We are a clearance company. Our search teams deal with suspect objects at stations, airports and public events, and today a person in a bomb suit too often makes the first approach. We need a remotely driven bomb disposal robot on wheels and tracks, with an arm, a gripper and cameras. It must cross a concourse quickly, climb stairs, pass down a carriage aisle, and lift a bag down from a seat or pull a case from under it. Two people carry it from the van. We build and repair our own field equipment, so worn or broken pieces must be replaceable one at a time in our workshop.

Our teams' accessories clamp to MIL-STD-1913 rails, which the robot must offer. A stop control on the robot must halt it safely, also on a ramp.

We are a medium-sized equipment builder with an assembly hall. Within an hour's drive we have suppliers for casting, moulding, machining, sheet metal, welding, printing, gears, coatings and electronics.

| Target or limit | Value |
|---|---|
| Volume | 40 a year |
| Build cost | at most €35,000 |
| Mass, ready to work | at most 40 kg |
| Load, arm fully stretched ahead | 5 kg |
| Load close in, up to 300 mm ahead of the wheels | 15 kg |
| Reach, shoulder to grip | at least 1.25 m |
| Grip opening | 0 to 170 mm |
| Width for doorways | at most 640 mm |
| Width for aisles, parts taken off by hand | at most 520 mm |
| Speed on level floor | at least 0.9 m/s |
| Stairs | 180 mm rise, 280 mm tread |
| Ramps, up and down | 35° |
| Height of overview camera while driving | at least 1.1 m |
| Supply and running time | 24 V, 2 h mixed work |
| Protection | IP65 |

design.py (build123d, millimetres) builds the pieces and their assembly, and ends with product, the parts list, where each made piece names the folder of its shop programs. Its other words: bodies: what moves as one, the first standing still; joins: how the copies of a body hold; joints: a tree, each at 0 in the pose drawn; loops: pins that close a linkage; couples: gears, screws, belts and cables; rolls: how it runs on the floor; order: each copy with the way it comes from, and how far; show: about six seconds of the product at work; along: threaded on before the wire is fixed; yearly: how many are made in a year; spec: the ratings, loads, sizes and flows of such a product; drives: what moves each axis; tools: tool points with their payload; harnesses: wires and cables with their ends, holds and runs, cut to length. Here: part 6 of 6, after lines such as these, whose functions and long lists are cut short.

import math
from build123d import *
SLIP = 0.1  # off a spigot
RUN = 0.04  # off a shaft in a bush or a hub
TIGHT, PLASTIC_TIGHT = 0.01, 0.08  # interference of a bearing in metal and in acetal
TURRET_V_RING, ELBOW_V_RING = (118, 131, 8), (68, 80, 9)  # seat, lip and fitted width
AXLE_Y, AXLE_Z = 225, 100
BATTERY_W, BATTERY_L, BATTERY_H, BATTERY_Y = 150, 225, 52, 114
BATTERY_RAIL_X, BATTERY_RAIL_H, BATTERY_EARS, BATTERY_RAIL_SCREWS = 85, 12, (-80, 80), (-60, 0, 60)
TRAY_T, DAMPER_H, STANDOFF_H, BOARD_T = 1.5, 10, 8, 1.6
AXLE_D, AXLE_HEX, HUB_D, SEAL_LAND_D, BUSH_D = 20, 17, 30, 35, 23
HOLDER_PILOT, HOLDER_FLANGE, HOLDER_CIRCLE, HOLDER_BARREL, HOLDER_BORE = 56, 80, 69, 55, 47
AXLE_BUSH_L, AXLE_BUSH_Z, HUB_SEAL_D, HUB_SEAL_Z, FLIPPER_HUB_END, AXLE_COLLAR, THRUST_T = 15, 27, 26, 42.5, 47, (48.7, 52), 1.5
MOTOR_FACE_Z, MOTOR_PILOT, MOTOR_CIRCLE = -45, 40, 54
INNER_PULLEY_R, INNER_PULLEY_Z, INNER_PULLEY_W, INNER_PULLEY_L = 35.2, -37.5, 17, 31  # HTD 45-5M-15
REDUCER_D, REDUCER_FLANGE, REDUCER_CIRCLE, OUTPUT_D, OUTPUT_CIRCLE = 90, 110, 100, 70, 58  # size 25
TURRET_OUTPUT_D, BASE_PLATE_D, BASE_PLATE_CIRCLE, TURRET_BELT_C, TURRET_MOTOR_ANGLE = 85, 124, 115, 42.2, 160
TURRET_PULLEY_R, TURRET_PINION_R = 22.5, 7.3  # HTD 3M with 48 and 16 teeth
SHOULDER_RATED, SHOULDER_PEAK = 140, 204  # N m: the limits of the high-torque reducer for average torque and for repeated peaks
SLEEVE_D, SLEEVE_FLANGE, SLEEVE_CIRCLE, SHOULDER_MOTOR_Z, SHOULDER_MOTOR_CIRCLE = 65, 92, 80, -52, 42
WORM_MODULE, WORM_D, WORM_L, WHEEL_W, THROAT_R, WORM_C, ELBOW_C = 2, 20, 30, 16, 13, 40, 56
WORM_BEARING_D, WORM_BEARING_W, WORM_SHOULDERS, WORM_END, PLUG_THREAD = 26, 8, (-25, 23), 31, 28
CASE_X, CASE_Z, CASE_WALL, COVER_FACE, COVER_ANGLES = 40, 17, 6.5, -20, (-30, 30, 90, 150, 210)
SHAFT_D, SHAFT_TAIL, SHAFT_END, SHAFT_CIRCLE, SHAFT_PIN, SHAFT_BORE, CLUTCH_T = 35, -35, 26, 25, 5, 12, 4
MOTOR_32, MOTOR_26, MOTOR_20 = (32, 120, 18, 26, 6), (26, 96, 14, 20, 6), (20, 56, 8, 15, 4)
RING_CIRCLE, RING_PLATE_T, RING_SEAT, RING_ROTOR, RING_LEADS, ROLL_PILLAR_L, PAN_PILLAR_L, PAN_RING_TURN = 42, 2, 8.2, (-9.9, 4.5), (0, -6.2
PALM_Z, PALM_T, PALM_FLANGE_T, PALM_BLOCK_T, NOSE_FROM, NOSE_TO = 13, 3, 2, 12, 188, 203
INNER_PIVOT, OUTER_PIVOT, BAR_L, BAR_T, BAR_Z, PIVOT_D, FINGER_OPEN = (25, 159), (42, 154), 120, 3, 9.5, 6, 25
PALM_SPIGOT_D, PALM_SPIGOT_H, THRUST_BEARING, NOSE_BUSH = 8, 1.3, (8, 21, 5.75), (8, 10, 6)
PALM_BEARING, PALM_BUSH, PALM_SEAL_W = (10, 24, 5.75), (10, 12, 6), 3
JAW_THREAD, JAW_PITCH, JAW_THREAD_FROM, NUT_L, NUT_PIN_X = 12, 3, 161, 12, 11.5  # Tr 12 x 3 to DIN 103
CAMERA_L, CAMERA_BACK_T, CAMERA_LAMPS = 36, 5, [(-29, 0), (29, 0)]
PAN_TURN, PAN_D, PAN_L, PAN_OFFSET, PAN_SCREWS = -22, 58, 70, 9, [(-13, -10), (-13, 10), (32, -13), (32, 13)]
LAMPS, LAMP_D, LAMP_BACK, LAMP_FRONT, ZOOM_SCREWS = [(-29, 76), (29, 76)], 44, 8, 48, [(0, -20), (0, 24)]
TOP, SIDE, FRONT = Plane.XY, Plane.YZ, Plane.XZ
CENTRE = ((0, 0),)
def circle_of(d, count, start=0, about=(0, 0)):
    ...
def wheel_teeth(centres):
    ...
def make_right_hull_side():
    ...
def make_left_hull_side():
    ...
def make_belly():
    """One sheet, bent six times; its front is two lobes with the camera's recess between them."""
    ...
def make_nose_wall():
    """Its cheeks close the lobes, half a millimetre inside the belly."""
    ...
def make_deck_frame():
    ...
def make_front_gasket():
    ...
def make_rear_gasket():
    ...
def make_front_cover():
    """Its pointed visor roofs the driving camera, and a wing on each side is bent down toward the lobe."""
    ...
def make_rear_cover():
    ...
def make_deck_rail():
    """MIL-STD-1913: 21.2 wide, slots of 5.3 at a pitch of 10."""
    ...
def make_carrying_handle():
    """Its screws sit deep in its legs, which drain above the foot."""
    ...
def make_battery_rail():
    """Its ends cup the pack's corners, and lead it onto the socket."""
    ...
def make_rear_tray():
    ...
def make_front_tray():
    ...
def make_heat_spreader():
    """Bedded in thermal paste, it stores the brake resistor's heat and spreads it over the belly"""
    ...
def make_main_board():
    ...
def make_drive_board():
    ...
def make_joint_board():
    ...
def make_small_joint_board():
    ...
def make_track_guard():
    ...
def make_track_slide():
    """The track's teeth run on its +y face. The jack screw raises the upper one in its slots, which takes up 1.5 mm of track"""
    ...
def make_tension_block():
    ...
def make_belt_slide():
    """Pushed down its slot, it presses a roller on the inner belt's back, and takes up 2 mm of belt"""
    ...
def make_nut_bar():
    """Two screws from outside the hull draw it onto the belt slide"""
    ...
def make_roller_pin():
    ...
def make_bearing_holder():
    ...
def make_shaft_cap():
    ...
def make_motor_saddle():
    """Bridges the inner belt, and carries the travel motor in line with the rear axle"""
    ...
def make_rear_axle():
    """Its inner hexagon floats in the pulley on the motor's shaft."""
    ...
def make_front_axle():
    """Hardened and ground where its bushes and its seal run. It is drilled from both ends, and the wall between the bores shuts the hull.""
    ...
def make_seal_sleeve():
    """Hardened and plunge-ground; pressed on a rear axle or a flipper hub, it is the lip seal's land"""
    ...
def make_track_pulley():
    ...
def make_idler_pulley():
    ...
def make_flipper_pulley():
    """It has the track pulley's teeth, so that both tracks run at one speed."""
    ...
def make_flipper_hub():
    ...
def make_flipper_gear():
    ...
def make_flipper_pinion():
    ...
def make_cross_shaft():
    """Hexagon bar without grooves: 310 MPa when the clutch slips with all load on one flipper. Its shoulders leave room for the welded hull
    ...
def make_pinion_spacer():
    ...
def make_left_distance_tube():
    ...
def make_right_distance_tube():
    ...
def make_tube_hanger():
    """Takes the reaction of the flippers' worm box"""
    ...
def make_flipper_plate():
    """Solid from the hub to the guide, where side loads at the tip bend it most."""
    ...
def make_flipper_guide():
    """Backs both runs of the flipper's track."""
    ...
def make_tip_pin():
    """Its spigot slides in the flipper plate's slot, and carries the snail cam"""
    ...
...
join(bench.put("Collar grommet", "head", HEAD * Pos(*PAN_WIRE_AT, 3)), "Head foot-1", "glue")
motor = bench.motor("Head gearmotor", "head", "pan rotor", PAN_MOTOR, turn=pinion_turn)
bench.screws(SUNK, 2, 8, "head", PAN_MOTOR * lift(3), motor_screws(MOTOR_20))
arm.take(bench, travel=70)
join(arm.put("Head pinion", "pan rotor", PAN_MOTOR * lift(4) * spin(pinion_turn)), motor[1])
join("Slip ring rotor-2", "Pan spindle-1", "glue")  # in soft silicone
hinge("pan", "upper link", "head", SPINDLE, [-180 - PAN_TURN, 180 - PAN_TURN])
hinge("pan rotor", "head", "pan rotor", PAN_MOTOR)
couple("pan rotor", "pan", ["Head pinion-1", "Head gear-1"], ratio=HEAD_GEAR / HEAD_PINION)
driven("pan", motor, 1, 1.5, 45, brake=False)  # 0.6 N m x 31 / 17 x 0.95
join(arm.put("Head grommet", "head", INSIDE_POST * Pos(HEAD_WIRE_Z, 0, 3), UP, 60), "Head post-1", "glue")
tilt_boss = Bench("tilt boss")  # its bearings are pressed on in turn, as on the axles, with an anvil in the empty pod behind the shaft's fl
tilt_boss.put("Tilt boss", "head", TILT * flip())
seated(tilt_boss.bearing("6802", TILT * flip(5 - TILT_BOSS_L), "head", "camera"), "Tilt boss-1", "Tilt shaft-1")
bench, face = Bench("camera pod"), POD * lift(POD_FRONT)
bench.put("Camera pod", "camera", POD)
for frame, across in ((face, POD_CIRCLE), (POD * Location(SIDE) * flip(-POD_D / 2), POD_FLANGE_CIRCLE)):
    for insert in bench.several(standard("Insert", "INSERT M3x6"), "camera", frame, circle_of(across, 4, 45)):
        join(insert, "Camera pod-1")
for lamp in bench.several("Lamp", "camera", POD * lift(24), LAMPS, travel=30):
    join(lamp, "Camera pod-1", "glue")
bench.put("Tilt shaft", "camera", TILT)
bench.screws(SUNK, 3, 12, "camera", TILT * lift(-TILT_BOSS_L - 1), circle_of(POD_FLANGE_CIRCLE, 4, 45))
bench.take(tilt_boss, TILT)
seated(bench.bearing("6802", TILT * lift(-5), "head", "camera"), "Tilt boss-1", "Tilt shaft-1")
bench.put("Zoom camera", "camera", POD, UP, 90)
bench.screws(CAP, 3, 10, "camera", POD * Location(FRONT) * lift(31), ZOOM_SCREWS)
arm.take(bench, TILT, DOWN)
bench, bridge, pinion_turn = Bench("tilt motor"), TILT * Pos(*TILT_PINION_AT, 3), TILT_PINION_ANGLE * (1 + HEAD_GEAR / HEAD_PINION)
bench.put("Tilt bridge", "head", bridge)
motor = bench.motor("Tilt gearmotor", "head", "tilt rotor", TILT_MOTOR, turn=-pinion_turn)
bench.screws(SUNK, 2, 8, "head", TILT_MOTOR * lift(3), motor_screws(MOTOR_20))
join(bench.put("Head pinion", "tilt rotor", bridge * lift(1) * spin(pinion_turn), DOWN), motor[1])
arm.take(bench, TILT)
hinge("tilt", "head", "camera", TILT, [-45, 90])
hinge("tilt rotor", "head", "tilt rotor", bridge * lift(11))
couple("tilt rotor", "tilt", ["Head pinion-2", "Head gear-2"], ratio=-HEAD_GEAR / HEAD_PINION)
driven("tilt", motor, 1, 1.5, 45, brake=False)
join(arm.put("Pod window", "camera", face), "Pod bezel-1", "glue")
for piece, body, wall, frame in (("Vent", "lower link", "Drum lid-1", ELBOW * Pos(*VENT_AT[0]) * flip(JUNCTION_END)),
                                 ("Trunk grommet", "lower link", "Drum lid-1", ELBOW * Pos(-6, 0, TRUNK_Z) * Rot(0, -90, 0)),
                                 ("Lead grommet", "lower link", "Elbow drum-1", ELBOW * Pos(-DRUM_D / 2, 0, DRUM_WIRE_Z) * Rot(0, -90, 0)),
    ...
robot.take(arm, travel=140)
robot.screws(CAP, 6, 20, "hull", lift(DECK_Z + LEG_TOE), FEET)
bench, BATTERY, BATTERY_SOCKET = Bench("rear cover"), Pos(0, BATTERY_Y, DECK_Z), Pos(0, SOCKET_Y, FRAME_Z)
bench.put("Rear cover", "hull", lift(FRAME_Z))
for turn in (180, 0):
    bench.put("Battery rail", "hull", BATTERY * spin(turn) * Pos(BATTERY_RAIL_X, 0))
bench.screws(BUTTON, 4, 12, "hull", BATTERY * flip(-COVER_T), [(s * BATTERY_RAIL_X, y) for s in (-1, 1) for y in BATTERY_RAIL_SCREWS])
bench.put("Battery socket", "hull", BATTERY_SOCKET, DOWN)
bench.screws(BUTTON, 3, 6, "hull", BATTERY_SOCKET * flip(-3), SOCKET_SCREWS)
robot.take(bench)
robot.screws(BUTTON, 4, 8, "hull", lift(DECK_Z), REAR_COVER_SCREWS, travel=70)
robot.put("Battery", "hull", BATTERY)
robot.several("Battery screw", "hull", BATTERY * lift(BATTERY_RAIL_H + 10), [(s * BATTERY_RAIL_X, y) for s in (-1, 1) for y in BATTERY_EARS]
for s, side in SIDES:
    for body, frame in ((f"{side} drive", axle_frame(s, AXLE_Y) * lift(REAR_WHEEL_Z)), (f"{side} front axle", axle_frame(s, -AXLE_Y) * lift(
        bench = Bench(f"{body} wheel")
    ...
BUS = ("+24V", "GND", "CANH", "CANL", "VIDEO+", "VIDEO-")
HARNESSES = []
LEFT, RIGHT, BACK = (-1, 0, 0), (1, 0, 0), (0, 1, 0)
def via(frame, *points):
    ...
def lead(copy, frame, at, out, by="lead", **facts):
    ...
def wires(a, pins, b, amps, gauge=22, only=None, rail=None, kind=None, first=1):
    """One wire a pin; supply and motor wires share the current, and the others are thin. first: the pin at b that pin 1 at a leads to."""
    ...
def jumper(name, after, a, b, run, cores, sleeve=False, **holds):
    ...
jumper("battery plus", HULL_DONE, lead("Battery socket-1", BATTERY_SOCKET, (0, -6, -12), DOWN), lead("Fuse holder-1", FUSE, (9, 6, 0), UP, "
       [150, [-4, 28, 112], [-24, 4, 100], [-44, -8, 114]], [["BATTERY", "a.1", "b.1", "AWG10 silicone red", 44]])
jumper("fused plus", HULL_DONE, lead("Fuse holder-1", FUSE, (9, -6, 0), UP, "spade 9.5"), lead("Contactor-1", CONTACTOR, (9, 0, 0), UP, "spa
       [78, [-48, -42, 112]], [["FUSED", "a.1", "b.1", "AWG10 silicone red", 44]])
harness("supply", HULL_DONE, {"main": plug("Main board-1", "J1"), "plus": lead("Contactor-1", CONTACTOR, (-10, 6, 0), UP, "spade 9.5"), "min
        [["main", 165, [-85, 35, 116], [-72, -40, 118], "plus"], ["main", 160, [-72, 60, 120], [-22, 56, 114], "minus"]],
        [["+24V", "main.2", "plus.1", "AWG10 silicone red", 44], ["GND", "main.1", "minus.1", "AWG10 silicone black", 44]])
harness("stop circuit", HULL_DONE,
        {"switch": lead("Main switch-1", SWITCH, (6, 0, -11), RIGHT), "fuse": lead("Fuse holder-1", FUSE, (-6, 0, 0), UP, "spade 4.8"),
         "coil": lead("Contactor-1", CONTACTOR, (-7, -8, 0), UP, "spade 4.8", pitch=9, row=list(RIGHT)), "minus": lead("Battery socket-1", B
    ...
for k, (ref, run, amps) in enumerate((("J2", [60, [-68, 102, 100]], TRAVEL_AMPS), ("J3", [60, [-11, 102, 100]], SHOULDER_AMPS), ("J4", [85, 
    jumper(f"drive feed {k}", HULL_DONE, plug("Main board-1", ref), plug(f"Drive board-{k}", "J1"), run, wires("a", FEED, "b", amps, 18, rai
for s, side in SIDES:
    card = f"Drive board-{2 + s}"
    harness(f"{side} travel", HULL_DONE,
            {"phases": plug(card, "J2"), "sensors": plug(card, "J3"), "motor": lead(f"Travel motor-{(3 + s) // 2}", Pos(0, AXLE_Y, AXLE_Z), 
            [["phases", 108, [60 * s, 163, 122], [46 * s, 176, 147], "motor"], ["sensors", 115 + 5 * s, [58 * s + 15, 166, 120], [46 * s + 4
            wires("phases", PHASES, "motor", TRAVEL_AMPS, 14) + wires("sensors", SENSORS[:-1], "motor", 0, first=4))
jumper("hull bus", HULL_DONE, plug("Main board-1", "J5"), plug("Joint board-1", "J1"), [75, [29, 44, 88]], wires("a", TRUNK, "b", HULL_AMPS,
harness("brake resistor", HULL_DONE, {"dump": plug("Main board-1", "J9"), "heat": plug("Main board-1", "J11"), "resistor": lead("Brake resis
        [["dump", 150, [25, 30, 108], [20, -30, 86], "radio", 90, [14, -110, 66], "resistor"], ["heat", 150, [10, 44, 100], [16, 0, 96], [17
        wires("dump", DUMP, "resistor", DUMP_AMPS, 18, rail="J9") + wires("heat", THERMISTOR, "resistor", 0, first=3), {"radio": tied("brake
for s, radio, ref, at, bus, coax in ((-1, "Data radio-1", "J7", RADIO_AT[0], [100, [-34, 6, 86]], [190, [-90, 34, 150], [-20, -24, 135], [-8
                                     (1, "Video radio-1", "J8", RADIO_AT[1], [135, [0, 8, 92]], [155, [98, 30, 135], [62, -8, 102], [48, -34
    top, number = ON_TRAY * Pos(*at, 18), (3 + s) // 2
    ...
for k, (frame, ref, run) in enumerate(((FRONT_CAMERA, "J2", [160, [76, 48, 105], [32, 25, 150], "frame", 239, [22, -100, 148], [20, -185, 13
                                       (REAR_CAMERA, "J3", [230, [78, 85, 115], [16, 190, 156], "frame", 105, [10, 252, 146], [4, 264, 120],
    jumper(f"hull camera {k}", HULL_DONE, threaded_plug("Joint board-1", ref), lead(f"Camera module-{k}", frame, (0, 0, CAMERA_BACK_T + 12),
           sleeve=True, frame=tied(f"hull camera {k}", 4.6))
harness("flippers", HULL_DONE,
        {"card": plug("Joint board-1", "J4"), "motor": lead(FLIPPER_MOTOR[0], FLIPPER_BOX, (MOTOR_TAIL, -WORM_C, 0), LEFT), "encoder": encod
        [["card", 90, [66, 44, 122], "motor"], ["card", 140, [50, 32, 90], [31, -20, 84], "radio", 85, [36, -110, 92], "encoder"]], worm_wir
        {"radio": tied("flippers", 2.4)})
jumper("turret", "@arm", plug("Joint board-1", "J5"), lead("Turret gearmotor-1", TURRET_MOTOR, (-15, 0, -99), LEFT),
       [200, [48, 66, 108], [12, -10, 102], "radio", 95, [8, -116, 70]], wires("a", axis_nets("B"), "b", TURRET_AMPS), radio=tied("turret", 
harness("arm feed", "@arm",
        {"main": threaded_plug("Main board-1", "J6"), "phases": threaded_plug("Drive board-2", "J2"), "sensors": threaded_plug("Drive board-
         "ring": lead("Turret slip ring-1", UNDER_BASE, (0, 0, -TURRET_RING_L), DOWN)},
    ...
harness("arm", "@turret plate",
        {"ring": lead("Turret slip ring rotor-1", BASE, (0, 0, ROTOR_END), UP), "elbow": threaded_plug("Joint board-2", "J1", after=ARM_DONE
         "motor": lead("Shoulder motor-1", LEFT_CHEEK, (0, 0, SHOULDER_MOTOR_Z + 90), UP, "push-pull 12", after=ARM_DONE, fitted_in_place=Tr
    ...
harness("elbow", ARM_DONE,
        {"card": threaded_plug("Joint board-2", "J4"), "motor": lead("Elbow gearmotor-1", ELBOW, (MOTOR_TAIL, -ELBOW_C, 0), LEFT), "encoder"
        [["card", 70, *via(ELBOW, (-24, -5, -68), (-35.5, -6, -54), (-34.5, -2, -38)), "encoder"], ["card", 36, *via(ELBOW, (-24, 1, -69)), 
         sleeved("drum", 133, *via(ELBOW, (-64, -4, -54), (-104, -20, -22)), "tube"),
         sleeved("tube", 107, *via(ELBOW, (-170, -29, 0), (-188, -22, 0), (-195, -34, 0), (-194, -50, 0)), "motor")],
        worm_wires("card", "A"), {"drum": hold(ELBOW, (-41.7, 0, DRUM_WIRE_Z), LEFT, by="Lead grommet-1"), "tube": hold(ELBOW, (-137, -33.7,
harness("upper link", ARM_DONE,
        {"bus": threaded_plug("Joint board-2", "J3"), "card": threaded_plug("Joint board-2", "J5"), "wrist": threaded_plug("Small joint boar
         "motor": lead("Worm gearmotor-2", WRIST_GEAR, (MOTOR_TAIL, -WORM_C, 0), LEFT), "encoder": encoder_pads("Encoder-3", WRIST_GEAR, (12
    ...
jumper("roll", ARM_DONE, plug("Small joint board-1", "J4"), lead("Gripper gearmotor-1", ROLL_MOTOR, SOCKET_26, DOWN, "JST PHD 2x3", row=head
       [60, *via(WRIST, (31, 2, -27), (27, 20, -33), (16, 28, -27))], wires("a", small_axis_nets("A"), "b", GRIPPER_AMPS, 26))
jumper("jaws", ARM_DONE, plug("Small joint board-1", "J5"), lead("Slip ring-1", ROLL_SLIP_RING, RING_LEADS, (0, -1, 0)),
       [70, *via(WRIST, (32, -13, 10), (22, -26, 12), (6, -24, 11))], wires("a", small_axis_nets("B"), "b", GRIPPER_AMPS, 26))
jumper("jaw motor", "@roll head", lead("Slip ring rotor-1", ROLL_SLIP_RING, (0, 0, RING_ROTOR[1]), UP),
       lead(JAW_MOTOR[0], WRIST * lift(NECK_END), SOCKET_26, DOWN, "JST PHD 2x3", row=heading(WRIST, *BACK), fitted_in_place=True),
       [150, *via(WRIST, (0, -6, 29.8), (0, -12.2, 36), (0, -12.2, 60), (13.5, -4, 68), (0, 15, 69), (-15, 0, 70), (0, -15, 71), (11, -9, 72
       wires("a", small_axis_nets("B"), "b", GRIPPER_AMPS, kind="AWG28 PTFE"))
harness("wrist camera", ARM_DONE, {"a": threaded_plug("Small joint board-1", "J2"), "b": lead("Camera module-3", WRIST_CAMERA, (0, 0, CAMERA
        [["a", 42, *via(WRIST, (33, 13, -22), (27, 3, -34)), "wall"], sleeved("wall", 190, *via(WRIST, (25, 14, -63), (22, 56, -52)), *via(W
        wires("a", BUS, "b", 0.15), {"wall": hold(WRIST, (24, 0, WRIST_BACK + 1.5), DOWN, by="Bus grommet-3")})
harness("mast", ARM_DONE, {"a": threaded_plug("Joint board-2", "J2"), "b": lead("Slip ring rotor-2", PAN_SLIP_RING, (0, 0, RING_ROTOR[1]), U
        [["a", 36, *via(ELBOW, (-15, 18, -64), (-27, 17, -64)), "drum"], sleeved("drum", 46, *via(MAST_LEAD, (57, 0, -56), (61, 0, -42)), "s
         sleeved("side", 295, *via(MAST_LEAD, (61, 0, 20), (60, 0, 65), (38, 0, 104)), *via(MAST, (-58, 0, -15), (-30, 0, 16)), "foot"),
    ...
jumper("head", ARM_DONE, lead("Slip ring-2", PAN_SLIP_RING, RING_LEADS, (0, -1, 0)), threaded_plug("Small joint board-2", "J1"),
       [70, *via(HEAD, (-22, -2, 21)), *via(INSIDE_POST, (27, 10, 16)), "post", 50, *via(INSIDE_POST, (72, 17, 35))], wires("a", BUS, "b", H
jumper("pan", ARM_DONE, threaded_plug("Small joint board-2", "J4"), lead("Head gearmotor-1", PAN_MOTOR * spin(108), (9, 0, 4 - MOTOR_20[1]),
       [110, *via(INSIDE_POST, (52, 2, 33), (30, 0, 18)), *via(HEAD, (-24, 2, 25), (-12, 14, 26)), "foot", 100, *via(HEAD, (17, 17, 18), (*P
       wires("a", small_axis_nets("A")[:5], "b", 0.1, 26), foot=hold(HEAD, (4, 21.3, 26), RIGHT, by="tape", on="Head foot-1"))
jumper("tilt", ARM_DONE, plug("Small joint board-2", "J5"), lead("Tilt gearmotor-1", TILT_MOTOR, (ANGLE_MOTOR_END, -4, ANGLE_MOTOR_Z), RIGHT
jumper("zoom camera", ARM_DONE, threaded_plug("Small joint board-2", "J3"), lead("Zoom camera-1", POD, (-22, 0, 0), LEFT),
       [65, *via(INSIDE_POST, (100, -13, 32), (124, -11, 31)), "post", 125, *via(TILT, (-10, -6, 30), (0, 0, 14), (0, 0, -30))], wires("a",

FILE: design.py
for k, (x, y) in enumerate(LAMPS, 1):
    jumper(f"lamp {k}", "Zoom camera-1", lead("Zoom camera-1", POD, (0.4 * x, 25, 17), BACK, "JST GH 2", row=heading(POD), fitted_in_place=True), lead(f"Lamp-{k}", POD, (x, y, 24), DOWN),
           [60, *via(POD, (0.56 * x, 0.56 * y, 17), (0.85 * x, 0.85 * y, 17))], wires("a", BUS[:2], "b", 0.1))

# ---------------------------------------------------------------- what each piece is
ALLOY, STRONG_ALLOY, SHEET_ALLOY, STAINLESS, ACETAL = "aluminium 6061-T6", "aluminium 7075-T6", "aluminium 5052-H32", "stainless steel 303", "acetal (POM)"
GREEN, BLACK, BLACK_PLASTIC, TAN = "#24402f paint", "#17181b anodised", "#1b1b1d plastic", "#7a715c rubber"
MADE = [
    (ALLOY, GREEN, ["Left hull side", "Right hull side", "Deck frame"]),
    (SHEET_ALLOY, GREEN, ["Belly", "Nose wall", "Front cover", "Rear cover"]),
    (SHEET_ALLOY, "aluminium", ["Front tray", "Rear tray"]),
    (ALLOY, BLACK, ["Deck rail", "Carrying handle", "Battery rail", "Tension block", "Bearing holder", "Shaft cap", "Motor saddle", "Track pulley", "Flipper pulley", "Tube hanger", "Belt slide",
                    "Wheel hub", "Turret base", "Base leg", "Turret motor plate", "Turret plate", "Right cheek", "Left cheek", "Reducer cap", "Motor sleeve", "Motor cap",
                    "Shoulder barrel", "Link foot", "Lower tube", "Link collar", "Worm housing", "Worm cover", "Encoder cap", "Worm plug", "Motor mount", "Flipper tube",
                    "Elbow housing", "Elbow cover", "Motor slide",
                    "Motor tube", "Upper tube", "Elbow hub", "Hub lid", "Wrist disc", "Wrist box", "Wrist lid", "Roll plate", "Roll head", "Roll ring", "Palm block", "Nose block",
                    "Finger web", "Bar spacer", "Camera shell", "Camera back", "Camera foot", "Camera stalk", "Mast foot", "Mast pole", "Pole plug", "Pan housing",
                    "Head foot", "Foot lid", "Head post", "Post lid", "Tilt bridge", "Tilt boss", "Pod bezel", "Left distance tube", "Right distance tube",
                    "Elbow ring", "Heat spreader"]),
    (STRONG_ALLOY, BLACK, ["Rear axle", "Flipper hub", "Flipper plate", "Flipper sleeve", "Output shaft", "Elbow shaft", "Mast strap",
                           "Gripper neck", "Palm plate", "Inner bar", "Outer bar", "Jaw", "Pan spindle", "Tilt shaft"]),
    (STAINLESS, "stainless steel", ["Pinion spacer", "Roller pin", "Anchor stud", "Spring stud", "Pivot pin"]),
    ("stainless steel 304", "stainless steel", ["Nut bar", "Snail cam", "Slip ring plate"]),
    ("stainless steel 420", "stainless steel", ["Front axle", "Seal sleeve"]),
    ("alloy steel 42CrMo4", "zinc steel", ["Tip pin"]),  # bought quenched and tempered
    ("alloy steel 42CrMo4", "blackened steel", ["Cross shaft", "Flipper pinion", "Flipper gear", "Roll gear", "Roll pinion", "Clutch plate", "Elbow clutch plate",
                                                "Jaw screw", "Jaw link"]),  # bought quenched and tempered
    ("phosphor bronze", "bronze", ["Jaw nut"]),
    ("phosphor bronze", "#17181b blackened", ["Finger crank"]),
    ("brass C360", "brass", ["Head gear", "Head pinion"]),
    (ACETAL, BLACK_PLASTIC, ["Track guard", "Track slide", "Idler pulley", "Flipper guide", "Tip roller"]),
    ("PA12", BLACK_PLASTIC, ["Elbow drum", "Drum lid", "Camera pod", "Loom cover", "Cable tube"]),
    ("rubber EPDM", "black rubber", ["Front gasket", "Rear gasket", "Turret gasket", "Jaw pad"]),
    ("FR4", "green plastic", ["Main board", "Drive board", "Joint board", "Small joint board"]),
]
PIECES = {name: {"folder": name.lower().replace(" ", "_"), "material": material, "finish": finish} for material, finish, names in MADE for name in names}
PIECES["Worm plug"]["threads"] = threads(PLUG_THREAD, CENTRE, 3.5, 10, male=True)
PIECES["Jaw screw"]["threads"] = threads(JAW_THREAD, CENTRE, JAW_THREAD_FROM, NOSE_FROM, male=True, pitch=JAW_PITCH)
PIECES["Jaw nut"]["threads"] = threads(JAW_THREAD, CENTRE, -NUT_L / 2, NUT_L / 2, pitch=JAW_PITCH, on=FRONT)
for name, c in (("Worm housing", WORM_C), ("Elbow housing", ELBOW_C)):
    PIECES[name]["threads"] = threads(PLUG_THREAD, [(-c, 0)], CASE_X, WORM_END, on=SIDE)
for name in ("Output shaft", "Elbow shaft", "Flipper sleeve"):
    PIECES[name]["threads"] = threads(20, CENTRE, -21, -14, male=True, pitch=1)

PIECES.update(STANDARD)


def bought(sold_as, *parts):
    """Each part: its name, grams, finish, and what else is known of it."""
    for name, grams, finish, *facts in parts:
        PIECES[name] = {"bought": sold_as, "grams": grams, "finish": finish, **(facts[0] if facts else {})}


def small_motor(name, sold_as, size, grams):
    bought(sold_as, (name, grams, "steel", {"threads": threads(2 if size == MOTOR_20 else 3, motor_screws(size), 0, -7)}), (f"{name} shaft", 2 if size == MOTOR_20 else 5, "steel"))


bought("flat brushless motor 24 V 250 W, planetary gear 40:1, with spring brake and Hall encoder",
       ("Travel motor", 1450, "dark grey paint", {"threads": threads(5, circle_of(MOTOR_CIRCLE, 4, 45), 0, -10)}), ("Travel motor shaft", 70, "steel"))
bought("brushless motor 24 V 90 W, planetary gear 25:1, with spring brake and multiturn encoder",
       ("Shoulder motor", 780, "dark grey paint", {"threads": threads(5, circle_of(SHOULDER_MOTOR_CIRCLE, 4, 45), 0, -10)}), ("Shoulder motor shaft", 35, "steel"))
small_motor("Worm gearmotor", "DC gear motor 32 mm 24 V 90 W, planetary 36:1, 205 rpm, 3.3 N m, with spring brake", MOTOR_32, 510)
small_motor("Elbow gearmotor", "DC gear motor 32 mm 24 V 90 W, planetary 66:1, 115 rpm, 5 N m, with spring brake", MOTOR_32, 530)
small_motor("Turret gearmotor", "DC gear motor 32 mm 24 V 40 W, planetary 4:1, with spring brake and multiturn absolute sensor", MOTOR_32, 390)
small_motor("Gripper gearmotor", "DC gear motor 24 V 20 W, 22 mm motor on a 26 mm planetary 500:1, 22 rpm, 4.5 N m, with spring brake, multiturn absolute sensor and socket", MOTOR_26, 205)
small_motor("Head gearmotor", "DC gear motor 20 mm 24 V 2 W, 14 rpm, 0.6 N m, with multiturn absolute sensor", MOTOR_20, 60)
small_motor("Tilt gearmotor", "right-angled DC gear motor 20 mm 24 V 2 W, 14 rpm, 0.6 N m, with multiturn absolute sensor", MOTOR_20, 80)
HIGH_TORQUE = f"high-torque series (CSG/SHG-25-100 gear set: 87 N m rated at 2000 rpm, {SHOULDER_RATED} N m average, {SHOULDER_PEAK} N m repeated peak, 369 N m momentary)"
for joint, build, moment, grams in (("Turret", "hollow input", 258, (920, 520, 160)), ("Shoulder", f"{HIGH_TORQUE}, keyed input, dowel holes in both flanges", 128, (780, 350, 180))):
    bought(f"strain wave reducer size 25, 100:1, {build}, with seals and a crossed roller bearing for {moment} N m of tilt", (f"{joint} reducer", grams[0], "steel"),
           (f"{joint} flexspline", grams[1], "steel", {"threads": threads(6, circle_of(OUTPUT_CIRCLE, 6, 30), 0, -12)}), (f"{joint} wave generator", grams[2], "steel"))
bought("worm shaft, module 2, one start, case-hardened, flanks ground", ("Worm", 115, "steel", {"material": "case-hardening steel 16MnCr5"}))
for name, c, grams in (("Worm wheel", WORM_C, 200), ("Elbow wheel", ELBOW_C, 405)):
    bought(f"throated worm wheel, module 2, {wheel_teeth(c)} teeth, spun CuSn12Ni, bored to order", (name, grams, "bronze", {"material": "phosphor bronze"}))
bought("gas tension spring 15 mm, stroke 100, 150 N", ("Gas spring", 70, "black paint"), ("Gas spring rod", 35, "chrome"))
bought("hollow shaft absolute encoder 17 mm, 3.3 V", ("Encoder", 14, "black plastic"), ("Encoder rotor", 5, "steel"))
bought("capsule slip ring, 6 ways of 2 A", ("Slip ring", 7, "black plastic"), ("Slip ring rotor", 2, "black plastic"))
bought("capsule slip ring 25 mm, 9 ways of 10 A and 12 of 2 A, with twisted pairs for CAN and video", ("Turret slip ring", 85, "black plastic"), ("Turret slip ring rotor", 25, "black plastic"))
bought("wheel 200 x 66 with a knobbly tyre", ("Rim", 150, BLACK_PLASTIC, {"material": "PA6-GF30"}), ("Tyre", 380, "black rubber", {"material": "rubber NR"}))
bought("polyurethane track belt 36 T10 1320 with guide rib and cleats", ("Main track", 540, TAN, {"material": "TPU"}))
bought("polyurethane track belt 25 T10 760 with guide rib and cleats", ("Flipper track", 220, TAN, {"material": "TPU"}))
bought("toothed belt HTD 1125-5M-15", ("Inner belt", 60, "black rubber", {"material": "rubber CR"}))
bought("toothed belt HTD 186-3M-6", ("Turret belt", 3, "black rubber", {"material": "rubber CR"}))
bought("belt pulley HTD 45-5M-15, hexagon bore 17", ("Inner pulley", 170, "aluminium"))
bought("belt pulley HTD 48-3M-6, one flange, bore 25 with a flat", ("Turret pulley", 25, "aluminium"))
bought("belt pulley HTD 16-3M-6, one flange, hexagon bore 6", ("Turret pinion", 4, "aluminium"))
bought("lip seal 35x47x7", ("Lip seal 35x47", 9, "black rubber", {"material": "rubber NBR"}))
bought("lip seal 35x42x4", ("Lip seal 35x42", 4, "black rubber", {"material": "rubber NBR"}))
bought("lip seal 20x26x4", ("Lip seal 20x26", 2, "black rubber", {"material": "rubber NBR"}))
bought("lip seal 17x26x5", ("Lip seal 17x26", 3, "black rubber", {"material": "rubber NBR"}))
bought("lip seal 10x14x3", ("Lip seal 10x14", 0.5, "black rubber", {"material": "rubber NBR"}))
bought("V-ring seal VL 120", ("Turret V-ring", 12, "black rubber", {"material": "rubber NBR"}))
bought("V-ring seal VA 70", ("Elbow V-ring", 8, "black rubber", {"material": "rubber NBR"}))
bought("bonded sealing washer M5", ("Sealing washer", 0.4, "stainless steel"))
bought("PTFE-lined bronze bush 20x23x15", ("Axle bush", 12, "bronze", {"material": "phosphor bronze"}))
bought("PTFE-lined bronze thrust washer 20x30x1.5", ("Thrust washer", 5, "bronze", {"material": "phosphor bronze"}))
bought("PTFE-lined bronze bush 8x10x6", ("Nose bush", 1.4, "bronze", {"material": "phosphor bronze"}))
bought("needle thrust bearing 8x21x5.75 with its two washers, 8 kN static", ("Thrust bearing", 11, "steel", {"material": "bearing steel 100Cr6"}))
bought("needle thrust bearing 10x24x5.75 with its two washers, 25 kN static", ("Palm thrust bearing", 14, "steel", {"material": "bearing steel 100Cr6"}))
bought("PTFE-lined bronze bush 10x12x6", ("Palm bush", 1.7, "bronze", {"material": "phosphor bronze"}))
bought("flanged PTFE-lined bronze bush 10x12x7", ("Flanged bush", 3, "bronze", {"material": "phosphor bronze"}))
bought("plain polymer bush 6x8x3", ("Pivot bush", 0.1, BLACK_PLASTIC, {"material": ACETAL}))
bought("disc spring DIN 2093 A 40, free height 3.15, 6500 N at 2.5", ("Disc spring", 16, "blackened steel", {"material": "spring steel"}))
bought("locknut KM4 M20x1", ("Clutch nut", 19, "steel", {"threads": threads(20, CENTRE, 0, 6, pitch=1)}))
bought("quick-release ball lock pin 10 x 60 with push button, hardened stainless 1.4542", ("Lock pin", 65, "stainless steel"))
bought("knurled thumb screw M5x20", ("Thumb screw", 16, "stainless steel", {"threads": threads(5, CENTRE, 0, -20, male=True)}))
bought("tall knurled thumb screw M5x20", ("Battery screw", 32, "stainless steel", {"threads": threads(5, CENTRE, 0, -20, male=True)}))
bought("eye bolt M6", ("Eye bolt", 12, "blackened steel", {"threads": threads(6, CENTRE, 0, -8, male=True)}))
bought("ratchet clamp lever M6 x 17", ("Clamp lever", 55, "dark grey paint", {"threads": threads(6, CENTRE, 0, -17, male=True)}))
bought("rubber mount 10 x 10, two blind M3 bushes", ("Damper", 3, "black rubber", {"threads": threads(3, CENTRE, 0, 4) + threads(3, CENTRE, DAMPER_H, DAMPER_H - 4)}))
bought("lithium-ion pack 25.2 V 18 Ah 450 Wh in a sealed hard case, with protection board and thermistor", ("Battery", 2600, BLACK_PLASTIC))
bought("sealed battery socket, 2 poles of 60 A, with flange seal and leads", ("Battery socket", 25, BLACK_PLASTIC))
bought("latching stop and main switch 24 V 3 A IP67, two positively opening contacts, with leads", ("Main switch", 30, GREEN, {"threads": threads(12, CENTRE, 0, -14, male=True)}), ("Switch knob", 8, "#a81c20 plastic"))
bought("whip antenna on a sprung base, with coax lead", ("Antenna", 70, BLACK_PLASTIC, {"threads": threads(12, CENTRE, 0, -20, male=True)}))
bought("contactor 24 V 60 A with coil diode", ("Contactor", 60, BLACK_PLASTIC))
bought("fuse holder with a 50 A and a 2 A fuse", ("Fuse holder", 25, BLACK_PLASTIC))
bought("planar braking resistor 3.9 ohm for a heat sink, 300 W continuous, with thermistor and leads", ("Brake resistor", 85, BLACK_PLASTIC))
bought("data radio 24 V 3 W with CAN port", ("Data radio", 80, "aluminium"))
bought("video encoder, recorder and radio 24 V 6 W", ("Video radio", 90, "aluminium"))
bought("board camera 24 V 3 W with two LED lamps, switched onto the video pair by CAN", ("Camera module", 28, BLACK_PLASTIC, {"threads": threads(3, CAMERA_LAMPS, 0, 7)}))
bought("day and infrared zoom camera 24 V 5 W with two lamp outputs, switched onto the video pair by CAN", ("Zoom camera", 210, BLACK_PLASTIC, {"threads": threads(3, ZOOM_SCREWS, 27, 19, on=FRONT)}))
bought("membrane breather vent 5 mm IP67", ("Vent", 0.5, BLACK_PLASTIC, {"material": "PA6"}))
bought("LED spot lamp 36 mm 24 V 2 W", ("Lamp", 22, "#aab4bc plastic"))
bought("split gel cable seal 13 x 13 for an 8 mm loom", ("Loom seal", 1, "black rubber", {"material": "rubber EPDM"}))
for name, (cable, hole, _) in GROMMETS.items():
    bought(f"split grommet {hole} mm for a {cable} mm cable", (name, hole / 20, "black rubber", {"material": "rubber EPDM"}))
for name, d, thick in (("Lens window", 28, 2), ("Lamp window", 19, 2), ("Pod window", 62, 3)):
    bought(f"glass disc {d} x {thick}", (name, round(d * d * thick / 500, 1), "clear", {"material": "glass"}))

if __name__ == "__main__":
    def copies(piece, shape):
        return [place * shape for place in PLACES[piece]]

    assembly = Compound(children=[
        *copies("Belly", make_belly()),  # Belly
        *copies("Nose wall", make_nose_wall()),  # Nose wall
        *copies("Left hull side", make_left_hull_side()),  # Left hull side
        *copies("Right hull side", make_right_hull_side()),  # Right hull side
        *copies("Deck frame", make_deck_frame()),  # Deck frame
        *copies("Camera back", make_camera_back()),  # Camera back
        *copies("Camera shell", make_camera_shell()),  # Camera shell
        *copies("Bearing holder", make_bearing_holder()),  # Bearing holder
        *copies("Flipper hub", make_flipper_hub()),  # Flipper hub
        *copies("Seal sleeve", make_seal_sleeve()),  # Seal sleeve
        *copies("Flipper gear", make_flipper_gear()),  # Flipper gear
        *copies("Front axle", make_front_axle()),  # Front axle
        *copies("Flipper sleeve", make_flipper_sleeve()),  # Flipper sleeve
        *copies("Clutch plate", make_clutch_plate()),  # Clutch plate
        *copies("Worm housing", make_worm_housing()),  # Worm housing
        *copies("Worm cover", make_worm_cover()),  # Worm cover
        *copies("Worm plug", make_worm_plug()),  # Worm plug
        *copies("Motor mount", make_motor_mount()),  # Motor mount
        *copies("Flipper tube", make_flipper_tube()),  # Flipper tube
        *copies("Tube hanger", make_tube_hanger()),  # Tube hanger
        *copies("Motor saddle", make_motor_saddle()),  # Motor saddle
        *copies("Rear axle", make_rear_axle()),  # Rear axle
        *copies("Flipper pinion", make_flipper_pinion()),  # Flipper pinion
        *copies("Left distance tube", make_left_distance_tube()),  # Left distance tube
        *copies("Right distance tube", make_right_distance_tube()),  # Right distance tube
        *copies("Cross shaft", make_cross_shaft()),  # Cross shaft
        *copies("Pinion spacer", make_pinion_spacer()),  # Pinion spacer
        *copies("Shaft cap", make_shaft_cap()),  # Shaft cap
        *copies("Belt slide", make_belt_slide()),  # Belt slide
        *copies("Roller pin", make_roller_pin()),  # Roller pin
        *copies("Nut bar", make_nut_bar()),  # Nut bar
        *copies("Track guard", make_track_guard()),  # Track guard
        *copies("Tension block", make_tension_block()),  # Tension block
        *copies("Track slide", make_track_slide()),  # Track slide
        *copies("Idler pulley", make_idler_pulley()),  # Idler pulley
        *copies("Track pulley", make_track_pulley()),  # Track pulley
        *copies("Flipper plate", make_flipper_plate()),  # Flipper plate
        *copies("Flipper guide", make_flipper_guide()),  # Flipper guide
        *copies("Tip pin", make_tip_pin()),  # Tip pin
        *copies("Snail cam", make_snail_cam()),  # Snail cam
        *copies("Tip roller", make_tip_roller()),  # Tip roller
        *copies("Flipper pulley", make_flipper_pulley()),  # Flipper pulley
        *copies("Front tray", make_front_tray()),  # Front tray
        *copies("Rear tray", make_rear_tray()),  # Rear tray
        *copies("Main board", make_main_board()),  # Main board
        *copies("Joint board", make_joint_board()),  # Joint board
        *copies("Drive board", make_drive_board()),  # Drive board
        *copies("Front gasket", make_front_gasket()),  # Front gasket
        *copies("Rear gasket", make_rear_gasket()),  # Rear gasket
        *copies("Front cover", make_front_cover()),  # Front cover
        *copies("Deck rail", make_deck_rail()),  # Deck rail
        *copies("Carrying handle", make_carrying_handle()),  # Carrying handle
        *copies("Turret base", make_turret_base()),  # Turret base
        *copies("Base leg", make_base_leg()),  # Base leg
        *copies("Turret gasket", make_turret_gasket()),  # Turret gasket
        *copies("Turret motor plate", make_turret_motor_plate()),  # Turret motor plate
        *copies("Cable tube", make_cable_tube()),  # Cable tube
        *copies("Turret slip ring", make_turret_slip_ring()),  # Turret slip ring
        *copies("Turret slip ring rotor", make_turret_slip_ring_rotor()),  # Turret slip ring rotor
        *copies("Turret V-ring", make_v_ring(*TURRET_V_RING)),  # Turret V-ring
        *copies("Motor slide", make_motor_slide()),  # Motor slide
        *copies("Turret plate", make_turret_plate()),  # Turret plate
        *copies("Loom cover", make_loom_cover()),  # Loom cover
        *copies("Right cheek", make_right_cheek()),  # Right cheek
        *copies("Reducer cap", make_reducer_cap()),  # Reducer cap
        *copies("Shoulder barrel", make_shoulder_barrel()),  # Shoulder barrel
        *copies("Link foot", make_link_foot()),  # Link foot
        *copies("Left cheek", make_left_cheek()),  # Left cheek
        *copies("Motor sleeve", make_motor_sleeve()),  # Motor sleeve
        *copies("Motor cap", make_motor_cap()),  # Motor cap
        *copies("Lower tube", make_lower_tube()),  # Lower tube
        *copies("Link collar", make_link_collar()),  # Link collar
        *copies("Anchor stud", make_anchor_stud()),  # Anchor stud
        *copies("Spring stud", make_spring_stud()),  # Spring stud
        *copies("Elbow shaft", make_elbow_shaft()),  # Elbow shaft

        *copies("Elbow clutch plate", make_elbow_clutch_plate()),  # Elbow clutch plate
        *copies("Elbow housing", make_elbow_housing()),  # Elbow housing
        *copies("Elbow ring", make_elbow_ring()),  # Elbow ring
        *copies("Elbow V-ring", make_v_ring(*ELBOW_V_RING)),  # Elbow V-ring
        *copies("Lip seal 17x26", make_ring(17, 26 - TIGHT, 5)),  # Lip seal 17x26
        *copies("Elbow cover", make_elbow_cover()),  # Elbow cover
        *copies("Motor tube", make_motor_tube()),  # Motor tube
        *copies("Elbow drum", make_elbow_drum()),  # Elbow drum
        *copies("Elbow hub", make_elbow_hub()),  # Elbow hub
        *copies("Output shaft", make_output_shaft()),  # Output shaft
        *copies("Upper tube", make_upper_tube()),  # Upper tube
        *copies("Wrist disc", make_wrist_disc()),  # Wrist disc
        *copies("Wrist box", make_wrist_box()),  # Wrist box
        *copies("Roll plate", make_roll_plate()),  # Roll plate
        *copies("Roll pinion", make_roll_pinion()),  # Roll pinion
        *copies("Gripper neck", make_gripper_neck()),  # Gripper neck
        *copies("Roll ring", make_roll_ring()),  # Roll ring
        *copies("Roll gear", make_roll_gear()),  # Roll gear
        *copies("Roll head", make_roll_head()),  # Roll head
        *copies("Small joint board", make_small_joint_board()),  # Small joint board
        *copies("Palm block", make_palm_block()),  # Palm block
        *copies("Jaw screw", make_jaw_screw()),  # Jaw screw
        *copies("Jaw nut", make_jaw_nut()),  # Jaw nut
        *copies("Nose block", make_nose_block()),  # Nose block
        *copies("Palm plate", make_palm_plate()),  # Palm plate
        *copies("Jaw", make_jaw()),  # Jaw
        *copies("Jaw pad", make_jaw_pad()),  # Jaw pad
        *copies("Finger web", make_finger_web()),  # Finger web
        *copies("Inner bar", make_inner_bar()),  # Inner bar
        *copies("Finger crank", make_finger_crank()),  # Finger crank
        *copies("Jaw link", make_jaw_link()),  # Jaw link
        *copies("Bar spacer", make_bar_spacer()),  # Bar spacer
        *copies("Outer bar", make_outer_bar()),  # Outer bar
        *copies("Pivot pin", make_pivot_pin()),  # Pivot pin
        *copies("Camera foot", make_camera_foot()),  # Camera foot
        *copies("Camera stalk", make_camera_stalk()),  # Camera stalk
        *copies("Mast foot", make_mast_foot()),  # Mast foot
        *copies("Mast pole", make_mast_pole()),  # Mast pole
        *copies("Pole plug", make_pole_plug()),  # Pole plug
        *copies("Mast strap", make_mast_strap()),  # Mast strap
        *copies("Pan spindle", make_pan_spindle()),  # Pan spindle
        *copies("Pan housing", make_pan_housing()),  # Pan housing
        *copies("Head foot", make_head_foot()),  # Head foot
        *copies("Head pinion", make_head_pinion()),  # Head pinion
        *copies("Head gear", make_head_gear()),  # Head gear
        *copies("Head post", make_head_post()),  # Head post
        *copies("Tilt boss", make_tilt_boss()),  # Tilt boss
        *copies("Camera pod", make_camera_pod()),  # Camera pod
        *copies("Tilt shaft", make_tilt_shaft()),  # Tilt shaft
        *copies("Tilt bridge", make_tilt_bridge()),  # Tilt bridge
        *copies("Pod bezel", make_pod_bezel()),  # Pod bezel
        *copies("Post lid", make_post_lid()),  # Post lid
        *copies("Foot lid", make_foot_lid()),  # Foot lid
        *copies("Wrist lid", make_wrist_lid()),  # Wrist lid
        *copies("Hub lid", make_hub_lid()),  # Hub lid
        *copies("Encoder cap", make_encoder_cap()),  # Encoder cap
        *copies("Drum lid", make_drum_lid()),  # Drum lid
        *copies("Vent", make_vent()),  # Vent
        *copies("Rear cover", make_rear_cover()),  # Rear cover
        *copies("Battery rail", make_battery_rail()),  # Battery rail
        *copies("Wheel hub", make_wheel_hub()),  # Wheel hub
        *copies("Link grommet", make_grommet("Link grommet")),  # Link grommet
        *copies("Camera module", make_camera_module()),  # Camera module
        *copies("Lens window", make_round(27.8, 2)),  # Lens window
        *copies("Lamp window", make_round(18.8, 2)),  # Lamp window
        *copies("Wall grommet", make_grommet("Wall grommet")),  # Wall grommet
        *copies("Lip seal 35x47", make_ring(SEAL_LAND_D, HOLDER_BORE, 7)),  # Lip seal 35x47
        *copies("Axle bush", make_ring(AXLE_D, BUSH_D + 4 * TIGHT, AXLE_BUSH_L, 0.3)),  # Axle bush
        *copies("Lip seal 20x26", make_ring(AXLE_D - RUN, HUB_SEAL_D, 4)),  # Lip seal 20x26
        *copies("Inner pulley", make_inner_pulley()),  # Inner pulley
        *copies("Thrust washer", make_ring(AXLE_D + SLIP, HUB_D, THRUST_T)),  # Thrust washer
        *copies("Worm wheel", make_worm_wheel(WORM_C)),  # Worm wheel
        *copies("Disc spring", make_disc_spring()),  # Disc spring
        *copies("Clutch nut", make_clutch_nut()),  # Clutch nut
        *copies("Lip seal 35x42", make_ring(SHAFT_D, 42, 4)),  # Lip seal 35x42
        *copies("Encoder", make_encoder()),  # Encoder
        *copies("Encoder rotor", make_ring(17 + RUN, 22, 7)),  # Encoder rotor
        *copies("Worm", make_worm()),  # Worm
        *copies("Worm gearmotor", make_gearmotor(MOTOR_32)),  # Worm gearmotor
        *copies("Worm gearmotor shaft", make_gearmotor_shaft(MOTOR_32, 12)),  # Worm gearmotor shaft
        *copies("Travel motor", make_travel_motor()),  # Travel motor
        *copies("Travel motor shaft", make_travel_motor_shaft()),  # Travel motor shaft
        *copies("Inner belt", make_belt(2 * AXLE_Y, INNER_PULLEY_R, INNER_PULLEY_R, 2, 15)),  # Inner belt
        *copies("Sealing washer", make_ring(5.2, 10, 1)),  # Sealing washer
        *copies("Flanged bush", make_flanged_bush(10, 12, 18, 7)),  # Flanged bush
        *copies("Main track", make_main_track()),  # Main track
        *copies("Flipper track", make_flipper_track()),  # Flipper track
        *copies("Brake resistor", make_brake_resistor()),  # Brake resistor
        *copies("Heat spreader", make_heat_spreader()),  # Heat spreader
        *copies("Data radio", make_radio()),  # Data radio
        *copies("Video radio", make_radio()),  # Video radio
        *copies("Contactor", make_contactor()),  # Contactor
        *copies("Fuse holder", make_fuse_holder()),  # Fuse holder
        *copies("Damper", make_damper()),  # Damper
        *copies("Main switch", make_main_switch()),  # Main switch
        *copies("Switch knob", make_switch_knob()),  # Switch knob
        *copies("Antenna", make_antenna()),  # Antenna
        *copies("Turret reducer", make_reducer_case(TURRET_OUTPUT_D)),  # Turret reducer
        *copies("Turret flexspline", make_reducer_output(TURRET_OUTPUT_D)),  # Turret flexspline
        *copies("Turret wave generator", make_hollow_wave_generator()),  # Turret wave generator
        *copies("Turret pulley", make_turret_pulley()),  # Turret pulley
        *copies("Turret belt", make_belt(TURRET_BELT_C, TURRET_PULLEY_R, TURRET_PINION_R, 1.2, 6)),  # Turret belt
        *copies("Turret gearmotor", make_gearmotor(MOTOR_32)),  # Turret gearmotor
        *copies("Turret gearmotor shaft", make_gearmotor_shaft(MOTOR_32, 17)),  # Turret gearmotor shaft
        *copies("Turret pinion", make_turret_pinion()),  # Turret pinion
        *copies("Loom seal", make_loom_seal()),  # Loom seal
        *copies("Shoulder reducer", make_reducer_case(OUTPUT_D, CASE_PINS)),  # Shoulder reducer
        *copies("Shoulder flexspline", make_reducer_output(OUTPUT_D, OUTPUT_PINS)),  # Shoulder flexspline
        *copies("Shoulder wave generator", make_keyed_wave_generator()),  # Shoulder wave generator
        *copies("Shoulder motor", make_shoulder_motor()),  # Shoulder motor
        *copies("Shoulder motor shaft", make_shoulder_motor_shaft()),  # Shoulder motor shaft
        *copies("Plug grommet", make_grommet("Plug grommet")),  # Plug grommet
        *copies("Gas spring", make_spring_tube()),  # Gas spring
        *copies("Gas spring rod", make_spring_rod()),  # Gas spring rod
        *copies("Elbow wheel", make_worm_wheel(ELBOW_C)),  # Elbow wheel
        *copies("Elbow gearmotor", make_gearmotor(MOTOR_32)),  # Elbow gearmotor
        *copies("Elbow gearmotor shaft", make_gearmotor_shaft(MOTOR_32, 12)),  # Elbow gearmotor shaft
        *copies("Collar grommet", make_grommet("Collar grommet")),  # Collar grommet
        *copies("Board grommet", make_grommet("Board grommet")),  # Board grommet
        *copies("Gripper gearmotor", make_gripper_gearmotor()),  # Gripper gearmotor
        *copies("Gripper gearmotor shaft", make_gearmotor_shaft(MOTOR_26, 11)),  # Gripper gearmotor shaft
        *copies("Slip ring", make_slip_ring()),  # Slip ring
        *copies("Slip ring rotor", make_round(8 - RUN, RING_ROTOR[1] - RING_ROTOR[0])),  # Slip ring rotor
        *copies("Slip ring plate", make_slip_ring_plate()),  # Slip ring plate
        *copies("Wrist grommet", make_grommet("Wrist grommet")),  # Wrist grommet
        *copies("Nose bush", make_ring(NOSE_BUSH[0], NOSE_BUSH[1] + 4 * TIGHT, NOSE_BUSH[2], 0.3)),  # Nose bush
        *copies("Thrust bearing", make_thrust_bearing(*THRUST_BEARING)),  # Thrust bearing
        *copies("Palm thrust bearing", make_thrust_bearing(*PALM_BEARING)),  # Palm thrust bearing
        *copies("Palm bush", make_ring(PALM_BUSH[0], PALM_BUSH[1] + 4 * TIGHT, PALM_BUSH[2], 0.3)),  # Palm bush
        *copies("Lip seal 10x14", make_ring(PALM_BUSH[0] - RUN, MOTOR_26[2], PALM_SEAL_W)),  # Lip seal 10x14
        *copies("Pivot bush", make_ring(PIVOT_D + RUN, 8, BAR_T)),  # Pivot bush
        *copies("Bus grommet", make_grommet("Bus grommet")),  # Bus grommet
        *copies("Thumb screw", make_thumb_screw(20, 8)),  # Thumb screw
        *copies("Eye bolt", make_eye_bolt()),  # Eye bolt
        *copies("Clamp lever", make_clamp_lever()),  # Clamp lever
        *copies("Head gearmotor", make_gearmotor(MOTOR_20)),  # Head gearmotor
        *copies("Head gearmotor shaft", make_gearmotor_shaft(MOTOR_20, 10)),  # Head gearmotor shaft
        *copies("Tilt gearmotor", make_tilt_gearmotor()),  # Tilt gearmotor
        *copies("Tilt gearmotor shaft", make_gearmotor_shaft(MOTOR_20, 10)),  # Tilt gearmotor shaft
        *copies("Head grommet", make_grommet("Head grommet")),  # Head grommet
        *copies("Lamp", make_lamp()),  # Lamp
        *copies("Zoom camera", make_zoom_camera()),  # Zoom camera
        *copies("Pod window", make_round(61.8, 3)),  # Pod window
        *copies("Trunk grommet", make_grommet("Trunk grommet")),  # Trunk grommet
        *copies("Lead grommet", make_grommet("Lead grommet")),  # Lead grommet
        *copies("Tube grommet", make_grommet("Tube grommet")),  # Tube grommet
        *copies("Cap grommet", make_grommet("Cap grommet")),  # Cap grommet
        *copies("Pole grommet", make_grommet("Pole grommet")),  # Pole grommet
        *copies("Spindle grommet", make_grommet("Spindle grommet")),  # Spindle grommet
        *copies("Battery socket", make_battery_socket()),  # Battery socket
        *copies("Battery", make_battery()),  # Battery
        *copies("Battery screw", make_thumb_screw(20, BATTERY_H - BATTERY_RAIL_H - 6)),  # Battery screw
        *copies("Rim", make_rim()),  # Rim
        *copies("Tyre", make_tyre()),  # Tyre
        *copies("Lock pin", make_lock_pin()),  # Lock pin
        *copies("Bearing 6000 inner", make_inner_ring("6000")),  # Bearing 6000 inner
        *copies("Bearing 6000 outer", make_outer_ring("6000")),  # Bearing 6000 outer
        *copies("Bearing 6802 inner", make_inner_ring("6802")),  # Bearing 6802 inner
        *copies("Bearing 6802 outer", make_outer_ring("6802")),  # Bearing 6802 outer
        *copies("Bearing 6803 inner", make_inner_ring("6803")),  # Bearing 6803 inner
        *copies("Bearing 6803 outer", make_outer_ring("6803")),  # Bearing 6803 outer
        *copies("Bearing 6807 inner", make_inner_ring("6807")),  # Bearing 6807 inner
        *copies("Bearing 6807 outer", make_outer_ring("6807")),  # Bearing 6807 outer
        *copies("Bearing 6811 inner", make_inner_ring("6811")),  # Bearing 6811 inner
        *copies("Bearing 6811 outer", make_outer_ring("6811")),  # Bearing 6811 outer
        *copies("Bearing 6813 inner", make_inner_ring("6813")),  # Bearing 6813 inner
        *copies("Bearing 6813 outer", make_outer_ring("6813")),  # Bearing 6813 outer
        *copies("Bearing 6900 inner", make_inner_ring("6900")),  # Bearing 6900 inner
        *copies("Bearing 6900 outer", make_outer_ring("6900")),  # Bearing 6900 outer
        *copies("Bearing 6906 inner", make_inner_ring("6906")),  # Bearing 6906 inner
        *copies("Bearing 6906 outer", make_outer_ring("6906")),  # Bearing 6906 outer
        *copies("Bearing 7000 inner", make_inner_ring("7000")),  # Bearing 7000 inner
        *copies("Bearing 7000 outer", make_outer_ring("7000")),  # Bearing 7000 outer
        *copies("Bearing CRBH3510 inner", make_inner_ring("CRBH3510")),  # Bearing CRBH3510 inner
        *copies("Bearing CRBH3510 outer", make_outer_ring("CRBH3510")),  # Bearing CRBH3510 outer
        *copies("Bearing CRBH5013 inner", make_inner_ring("CRBH5013")),  # Bearing CRBH5013 inner
        *copies("Bearing CRBH5013 outer", make_outer_ring("CRBH5013")),  # Bearing CRBH5013 outer
        *copies("Button screw M3x10", make_screw(BUTTON, 3, 10)),  # Button screw M3x10
        *copies("Button screw M3x30", make_screw(BUTTON, 3, 30)),  # Button screw M3x30
        *copies("Button screw M3x35", make_screw(BUTTON, 3, 35)),  # Button screw M3x35
        *copies("Button screw M3x5", make_screw(BUTTON, 3, 5)),  # Button screw M3x5
        *copies("Button screw M3x6", make_screw(BUTTON, 3, 6)),  # Button screw M3x6
        *copies("Button screw M3x8", make_screw(BUTTON, 3, 8)),  # Button screw M3x8
        *copies("Button screw M4x10", make_screw(BUTTON, 4, 10)),  # Button screw M4x10
        *copies("Button screw M4x12", make_screw(BUTTON, 4, 12)),  # Button screw M4x12
        *copies("Button screw M4x14", make_screw(BUTTON, 4, 14)),  # Button screw M4x14
        *copies("Button screw M4x6", make_screw(BUTTON, 4, 6)),  # Button screw M4x6
        *copies("Button screw M4x8", make_screw(BUTTON, 4, 8)),  # Button screw M4x8
        *copies("Button screw M5x10", make_screw(BUTTON, 5, 10)),  # Button screw M5x10
        *copies("Button screw M5x12", make_screw(BUTTON, 5, 12)),  # Button screw M5x12
        *copies("Button screw M5x16", make_screw(BUTTON, 5, 16)),  # Button screw M5x16
        *copies("Button screw M5x20", make_screw(BUTTON, 5, 20)),  # Button screw M5x20
        *copies("Button screw M5x25", make_screw(BUTTON, 5, 25)),  # Button screw M5x25
        *copies("Button screw M5x6", make_screw(BUTTON, 5, 6)),  # Button screw M5x6
        *copies("Button screw M5x8", make_screw(BUTTON, 5, 8)),  # Button screw M5x8
        *copies("Button screw M6x12", make_screw(BUTTON, 6, 12)),  # Button screw M6x12
        *copies("Button screw M6x16", make_screw(BUTTON, 6, 16)),  # Button screw M6x16
        *copies("Button screw M8x25", make_screw(BUTTON, 8, 25)),  # Button screw M8x25
        *copies("Cap screw M2.5x10", make_screw(CAP, 2.5, 10)),  # Cap screw M2.5x10
        *copies("Cap screw M2.5x4", make_screw(CAP, 2.5, 4)),  # Cap screw M2.5x4
        *copies("Cap screw M3x10", make_screw(CAP, 3, 10)),  # Cap screw M3x10
        *copies("Cap screw M3x12", make_screw(CAP, 3, 12)),  # Cap screw M3x12
        *copies("Cap screw M3x14", make_screw(CAP, 3, 14)),  # Cap screw M3x14
        *copies("Cap screw M3x8", make_screw(CAP, 3, 8)),  # Cap screw M3x8
        *copies("Cap screw M4x12", make_screw(CAP, 4, 12)),  # Cap screw M4x12
        *copies("Cap screw M4x16", make_screw(CAP, 4, 16)),  # Cap screw M4x16
        *copies("Cap screw M4x20", make_screw(CAP, 4, 20)),  # Cap screw M4x20
        *copies("Cap screw M4x35", make_screw(CAP, 4, 35)),  # Cap screw M4x35
        *copies("Cap screw M5x16", make_screw(CAP, 5, 16)),  # Cap screw M5x16

        *copies("Cap screw M5x20", make_screw(CAP, 5, 20)),  # Cap screw M5x20
        *copies("Cap screw M5x30", make_screw(CAP, 5, 30)),  # Cap screw M5x30
        *copies("Cap screw M6x16", make_screw(CAP, 6, 16)),  # Cap screw M6x16
        *copies("Cap screw M6x20", make_screw(CAP, 6, 20)),  # Cap screw M6x20
        *copies("Cap screw M8x40", make_screw(CAP, 8, 40)),  # Cap screw M8x40
        *copies("Circlip 12", make_circlip(12)),  # Circlip 12
        *copies("Circlip 16", make_circlip(16)),  # Circlip 16
        *copies("Circlip 20", make_circlip(20)),  # Circlip 20
        *copies("Circlip 30", make_circlip(30)),  # Circlip 30
        *copies("Circlip 35", make_circlip(35)),  # Circlip 35
        *copies("Circlip 55", make_circlip(55)),  # Circlip 55
        *copies("Clinch nut", make_clinch_nut()),  # Clinch nut
        *copies("Countersunk screw M2x8", make_screw(SUNK, 2, 8)),  # Countersunk screw M2x8
        *copies("Countersunk screw M3x10", make_screw(SUNK, 3, 10)),  # Countersunk screw M3x10
        *copies("Countersunk screw M3x12", make_screw(SUNK, 3, 12)),  # Countersunk screw M3x12
        *copies("Countersunk screw M3x8", make_screw(SUNK, 3, 8)),  # Countersunk screw M3x8
        *copies("Countersunk screw M4x10", make_screw(SUNK, 4, 10)),  # Countersunk screw M4x10
        *copies("Countersunk screw M4x12", make_screw(SUNK, 4, 12)),  # Countersunk screw M4x12
        *copies("Countersunk screw M4x14", make_screw(SUNK, 4, 14)),  # Countersunk screw M4x14
        *copies("Countersunk screw M5x12", make_screw(SUNK, 5, 12)),  # Countersunk screw M5x12
        *copies("Countersunk screw M5x14", make_screw(SUNK, 5, 14)),  # Countersunk screw M5x14
        *copies("Countersunk screw M5x16", make_screw(SUNK, 5, 16)),  # Countersunk screw M5x16
        *copies("Countersunk screw M6x16", make_screw(SUNK, 6, 16)),  # Countersunk screw M6x16
        *copies("Dowel 4x10", make_dowel(4, 10)),  # Dowel 4x10
        *copies("Dowel 4x14", make_dowel(4, 14)),  # Dowel 4x14
        *copies("Dowel 4x24", make_dowel(4, 24)),  # Dowel 4x24
        *copies("Dowel 4x45", make_dowel(4, 45)),  # Dowel 4x45
        *copies("Dowel 5x18", make_dowel(5, 18)),  # Dowel 5x18
        *copies("Dowel 6x10", make_dowel(6, 10)),  # Dowel 6x10
        *copies("Dowel 6x14", make_dowel(6, 14)),  # Dowel 6x14
        *copies("Dowel 6x32", make_dowel(6, 32)),  # Dowel 6x32
        *copies("Insert", make_insert()),  # Insert
        *copies("Jack screw", make_jack_screw()),  # Jack screw
        *copies("Key 6x20", make_key(20)),  # Key 6x20
        *copies("Lock nut", make_lock_nut()),  # Lock nut
        *copies("O-ring 24", make_o_ring(24)),  # O-ring 24
        *copies("O-ring 31", make_o_ring(31)),  # O-ring 31
        *copies("O-ring 53", make_o_ring(53)),  # O-ring 53
        *copies("O-ring 90", make_o_ring(90)),  # O-ring 90
        *copies("P clip 7", make_p_clip(7)),  # P clip 7
        *copies("Pillar M3x10", make_pillar(10)),  # Pillar M3x10
        *copies("Pillar M3x15", make_pillar(15)),  # Pillar M3x15
        *copies("Pillar M3x30", make_pillar(30)),  # Pillar M3x30
        *copies("Pillar M3x45", make_pillar(45)),  # Pillar M3x45
        *copies("Pillar M3x6", make_pillar(6)),  # Pillar M3x6
        *copies("Pillar M3x60", make_pillar(60)),  # Pillar M3x60
        *copies("Pillar M3x8", make_pillar(8)),  # Pillar M3x8
        *copies("Set screw", make_set_screw()),  # Set screw
        *copies("Standoff", make_ring(3, 4.2, STANDOFF_H)),  # Standoff
        *copies("Tie mount", make_tie_mount()),  # Tie mount
        *copies("Washer 3x9", make_ring(*WASHERS["3x9"])),  # Washer 3x9
        *copies("Washer 5x12", make_ring(*WASHERS["5x12"])),  # Washer 5x12
        *copies("Washer 6x18", make_ring(*WASHERS["6x18"])),  # Washer 6x18
    ])

product = {
    "name": "Wheel-and-track bomb disposal robot",
    "yearly": 40,
    "pieces": PIECES,
    "bodies": BODIES,
    "joins": JOINS,
    "joints": JOINTS,
    "couples": COUPLES,
    "loops": LOOPS,
    "drives": DRIVES,
    "tools": [{"on": "Nose block-1", "at": spot(WRIST, 0, 0, 290), "payload_kg": 5}],  # at full stretch ahead, with the flippers on the floor; 15 kg close in
    # To the side it tips sooner: the main board has a tilt sensor, and limits the reach by the angles of turret and flippers and by the weight found at the shoulder
    "rolls": {"along": [0, -1, 0], "wheels": WHEELS},
    "harnesses": HARNESSES,
    "order": GROUPS + robot.steps,
    "show": [
        {"move": {"roll": 300, "flippers": -38, "pan": -PAN_TURN, "tilt": -20, "jaws": 28}, "seconds": 1.5},
        {"move": {"shoulder": 62, "elbow": 8, "wrist": -15, "tilt": 25}, "seconds": 1.5},
        {"move": {"jaws": -12}, "seconds": 0.7},
        {"move": {"shoulder": 15, "elbow": 25, "wrist": 10, "tilt": -20, "flippers": 45}, "seconds": 1.5},
        {"move": {"turret": 70, "gripper roll": 180, "pan": -40}, "seconds": 1.5},
    ],
    "spec": {"grams": 40000, "volts": 24, "ip": 65, "run_hours": 2},
}
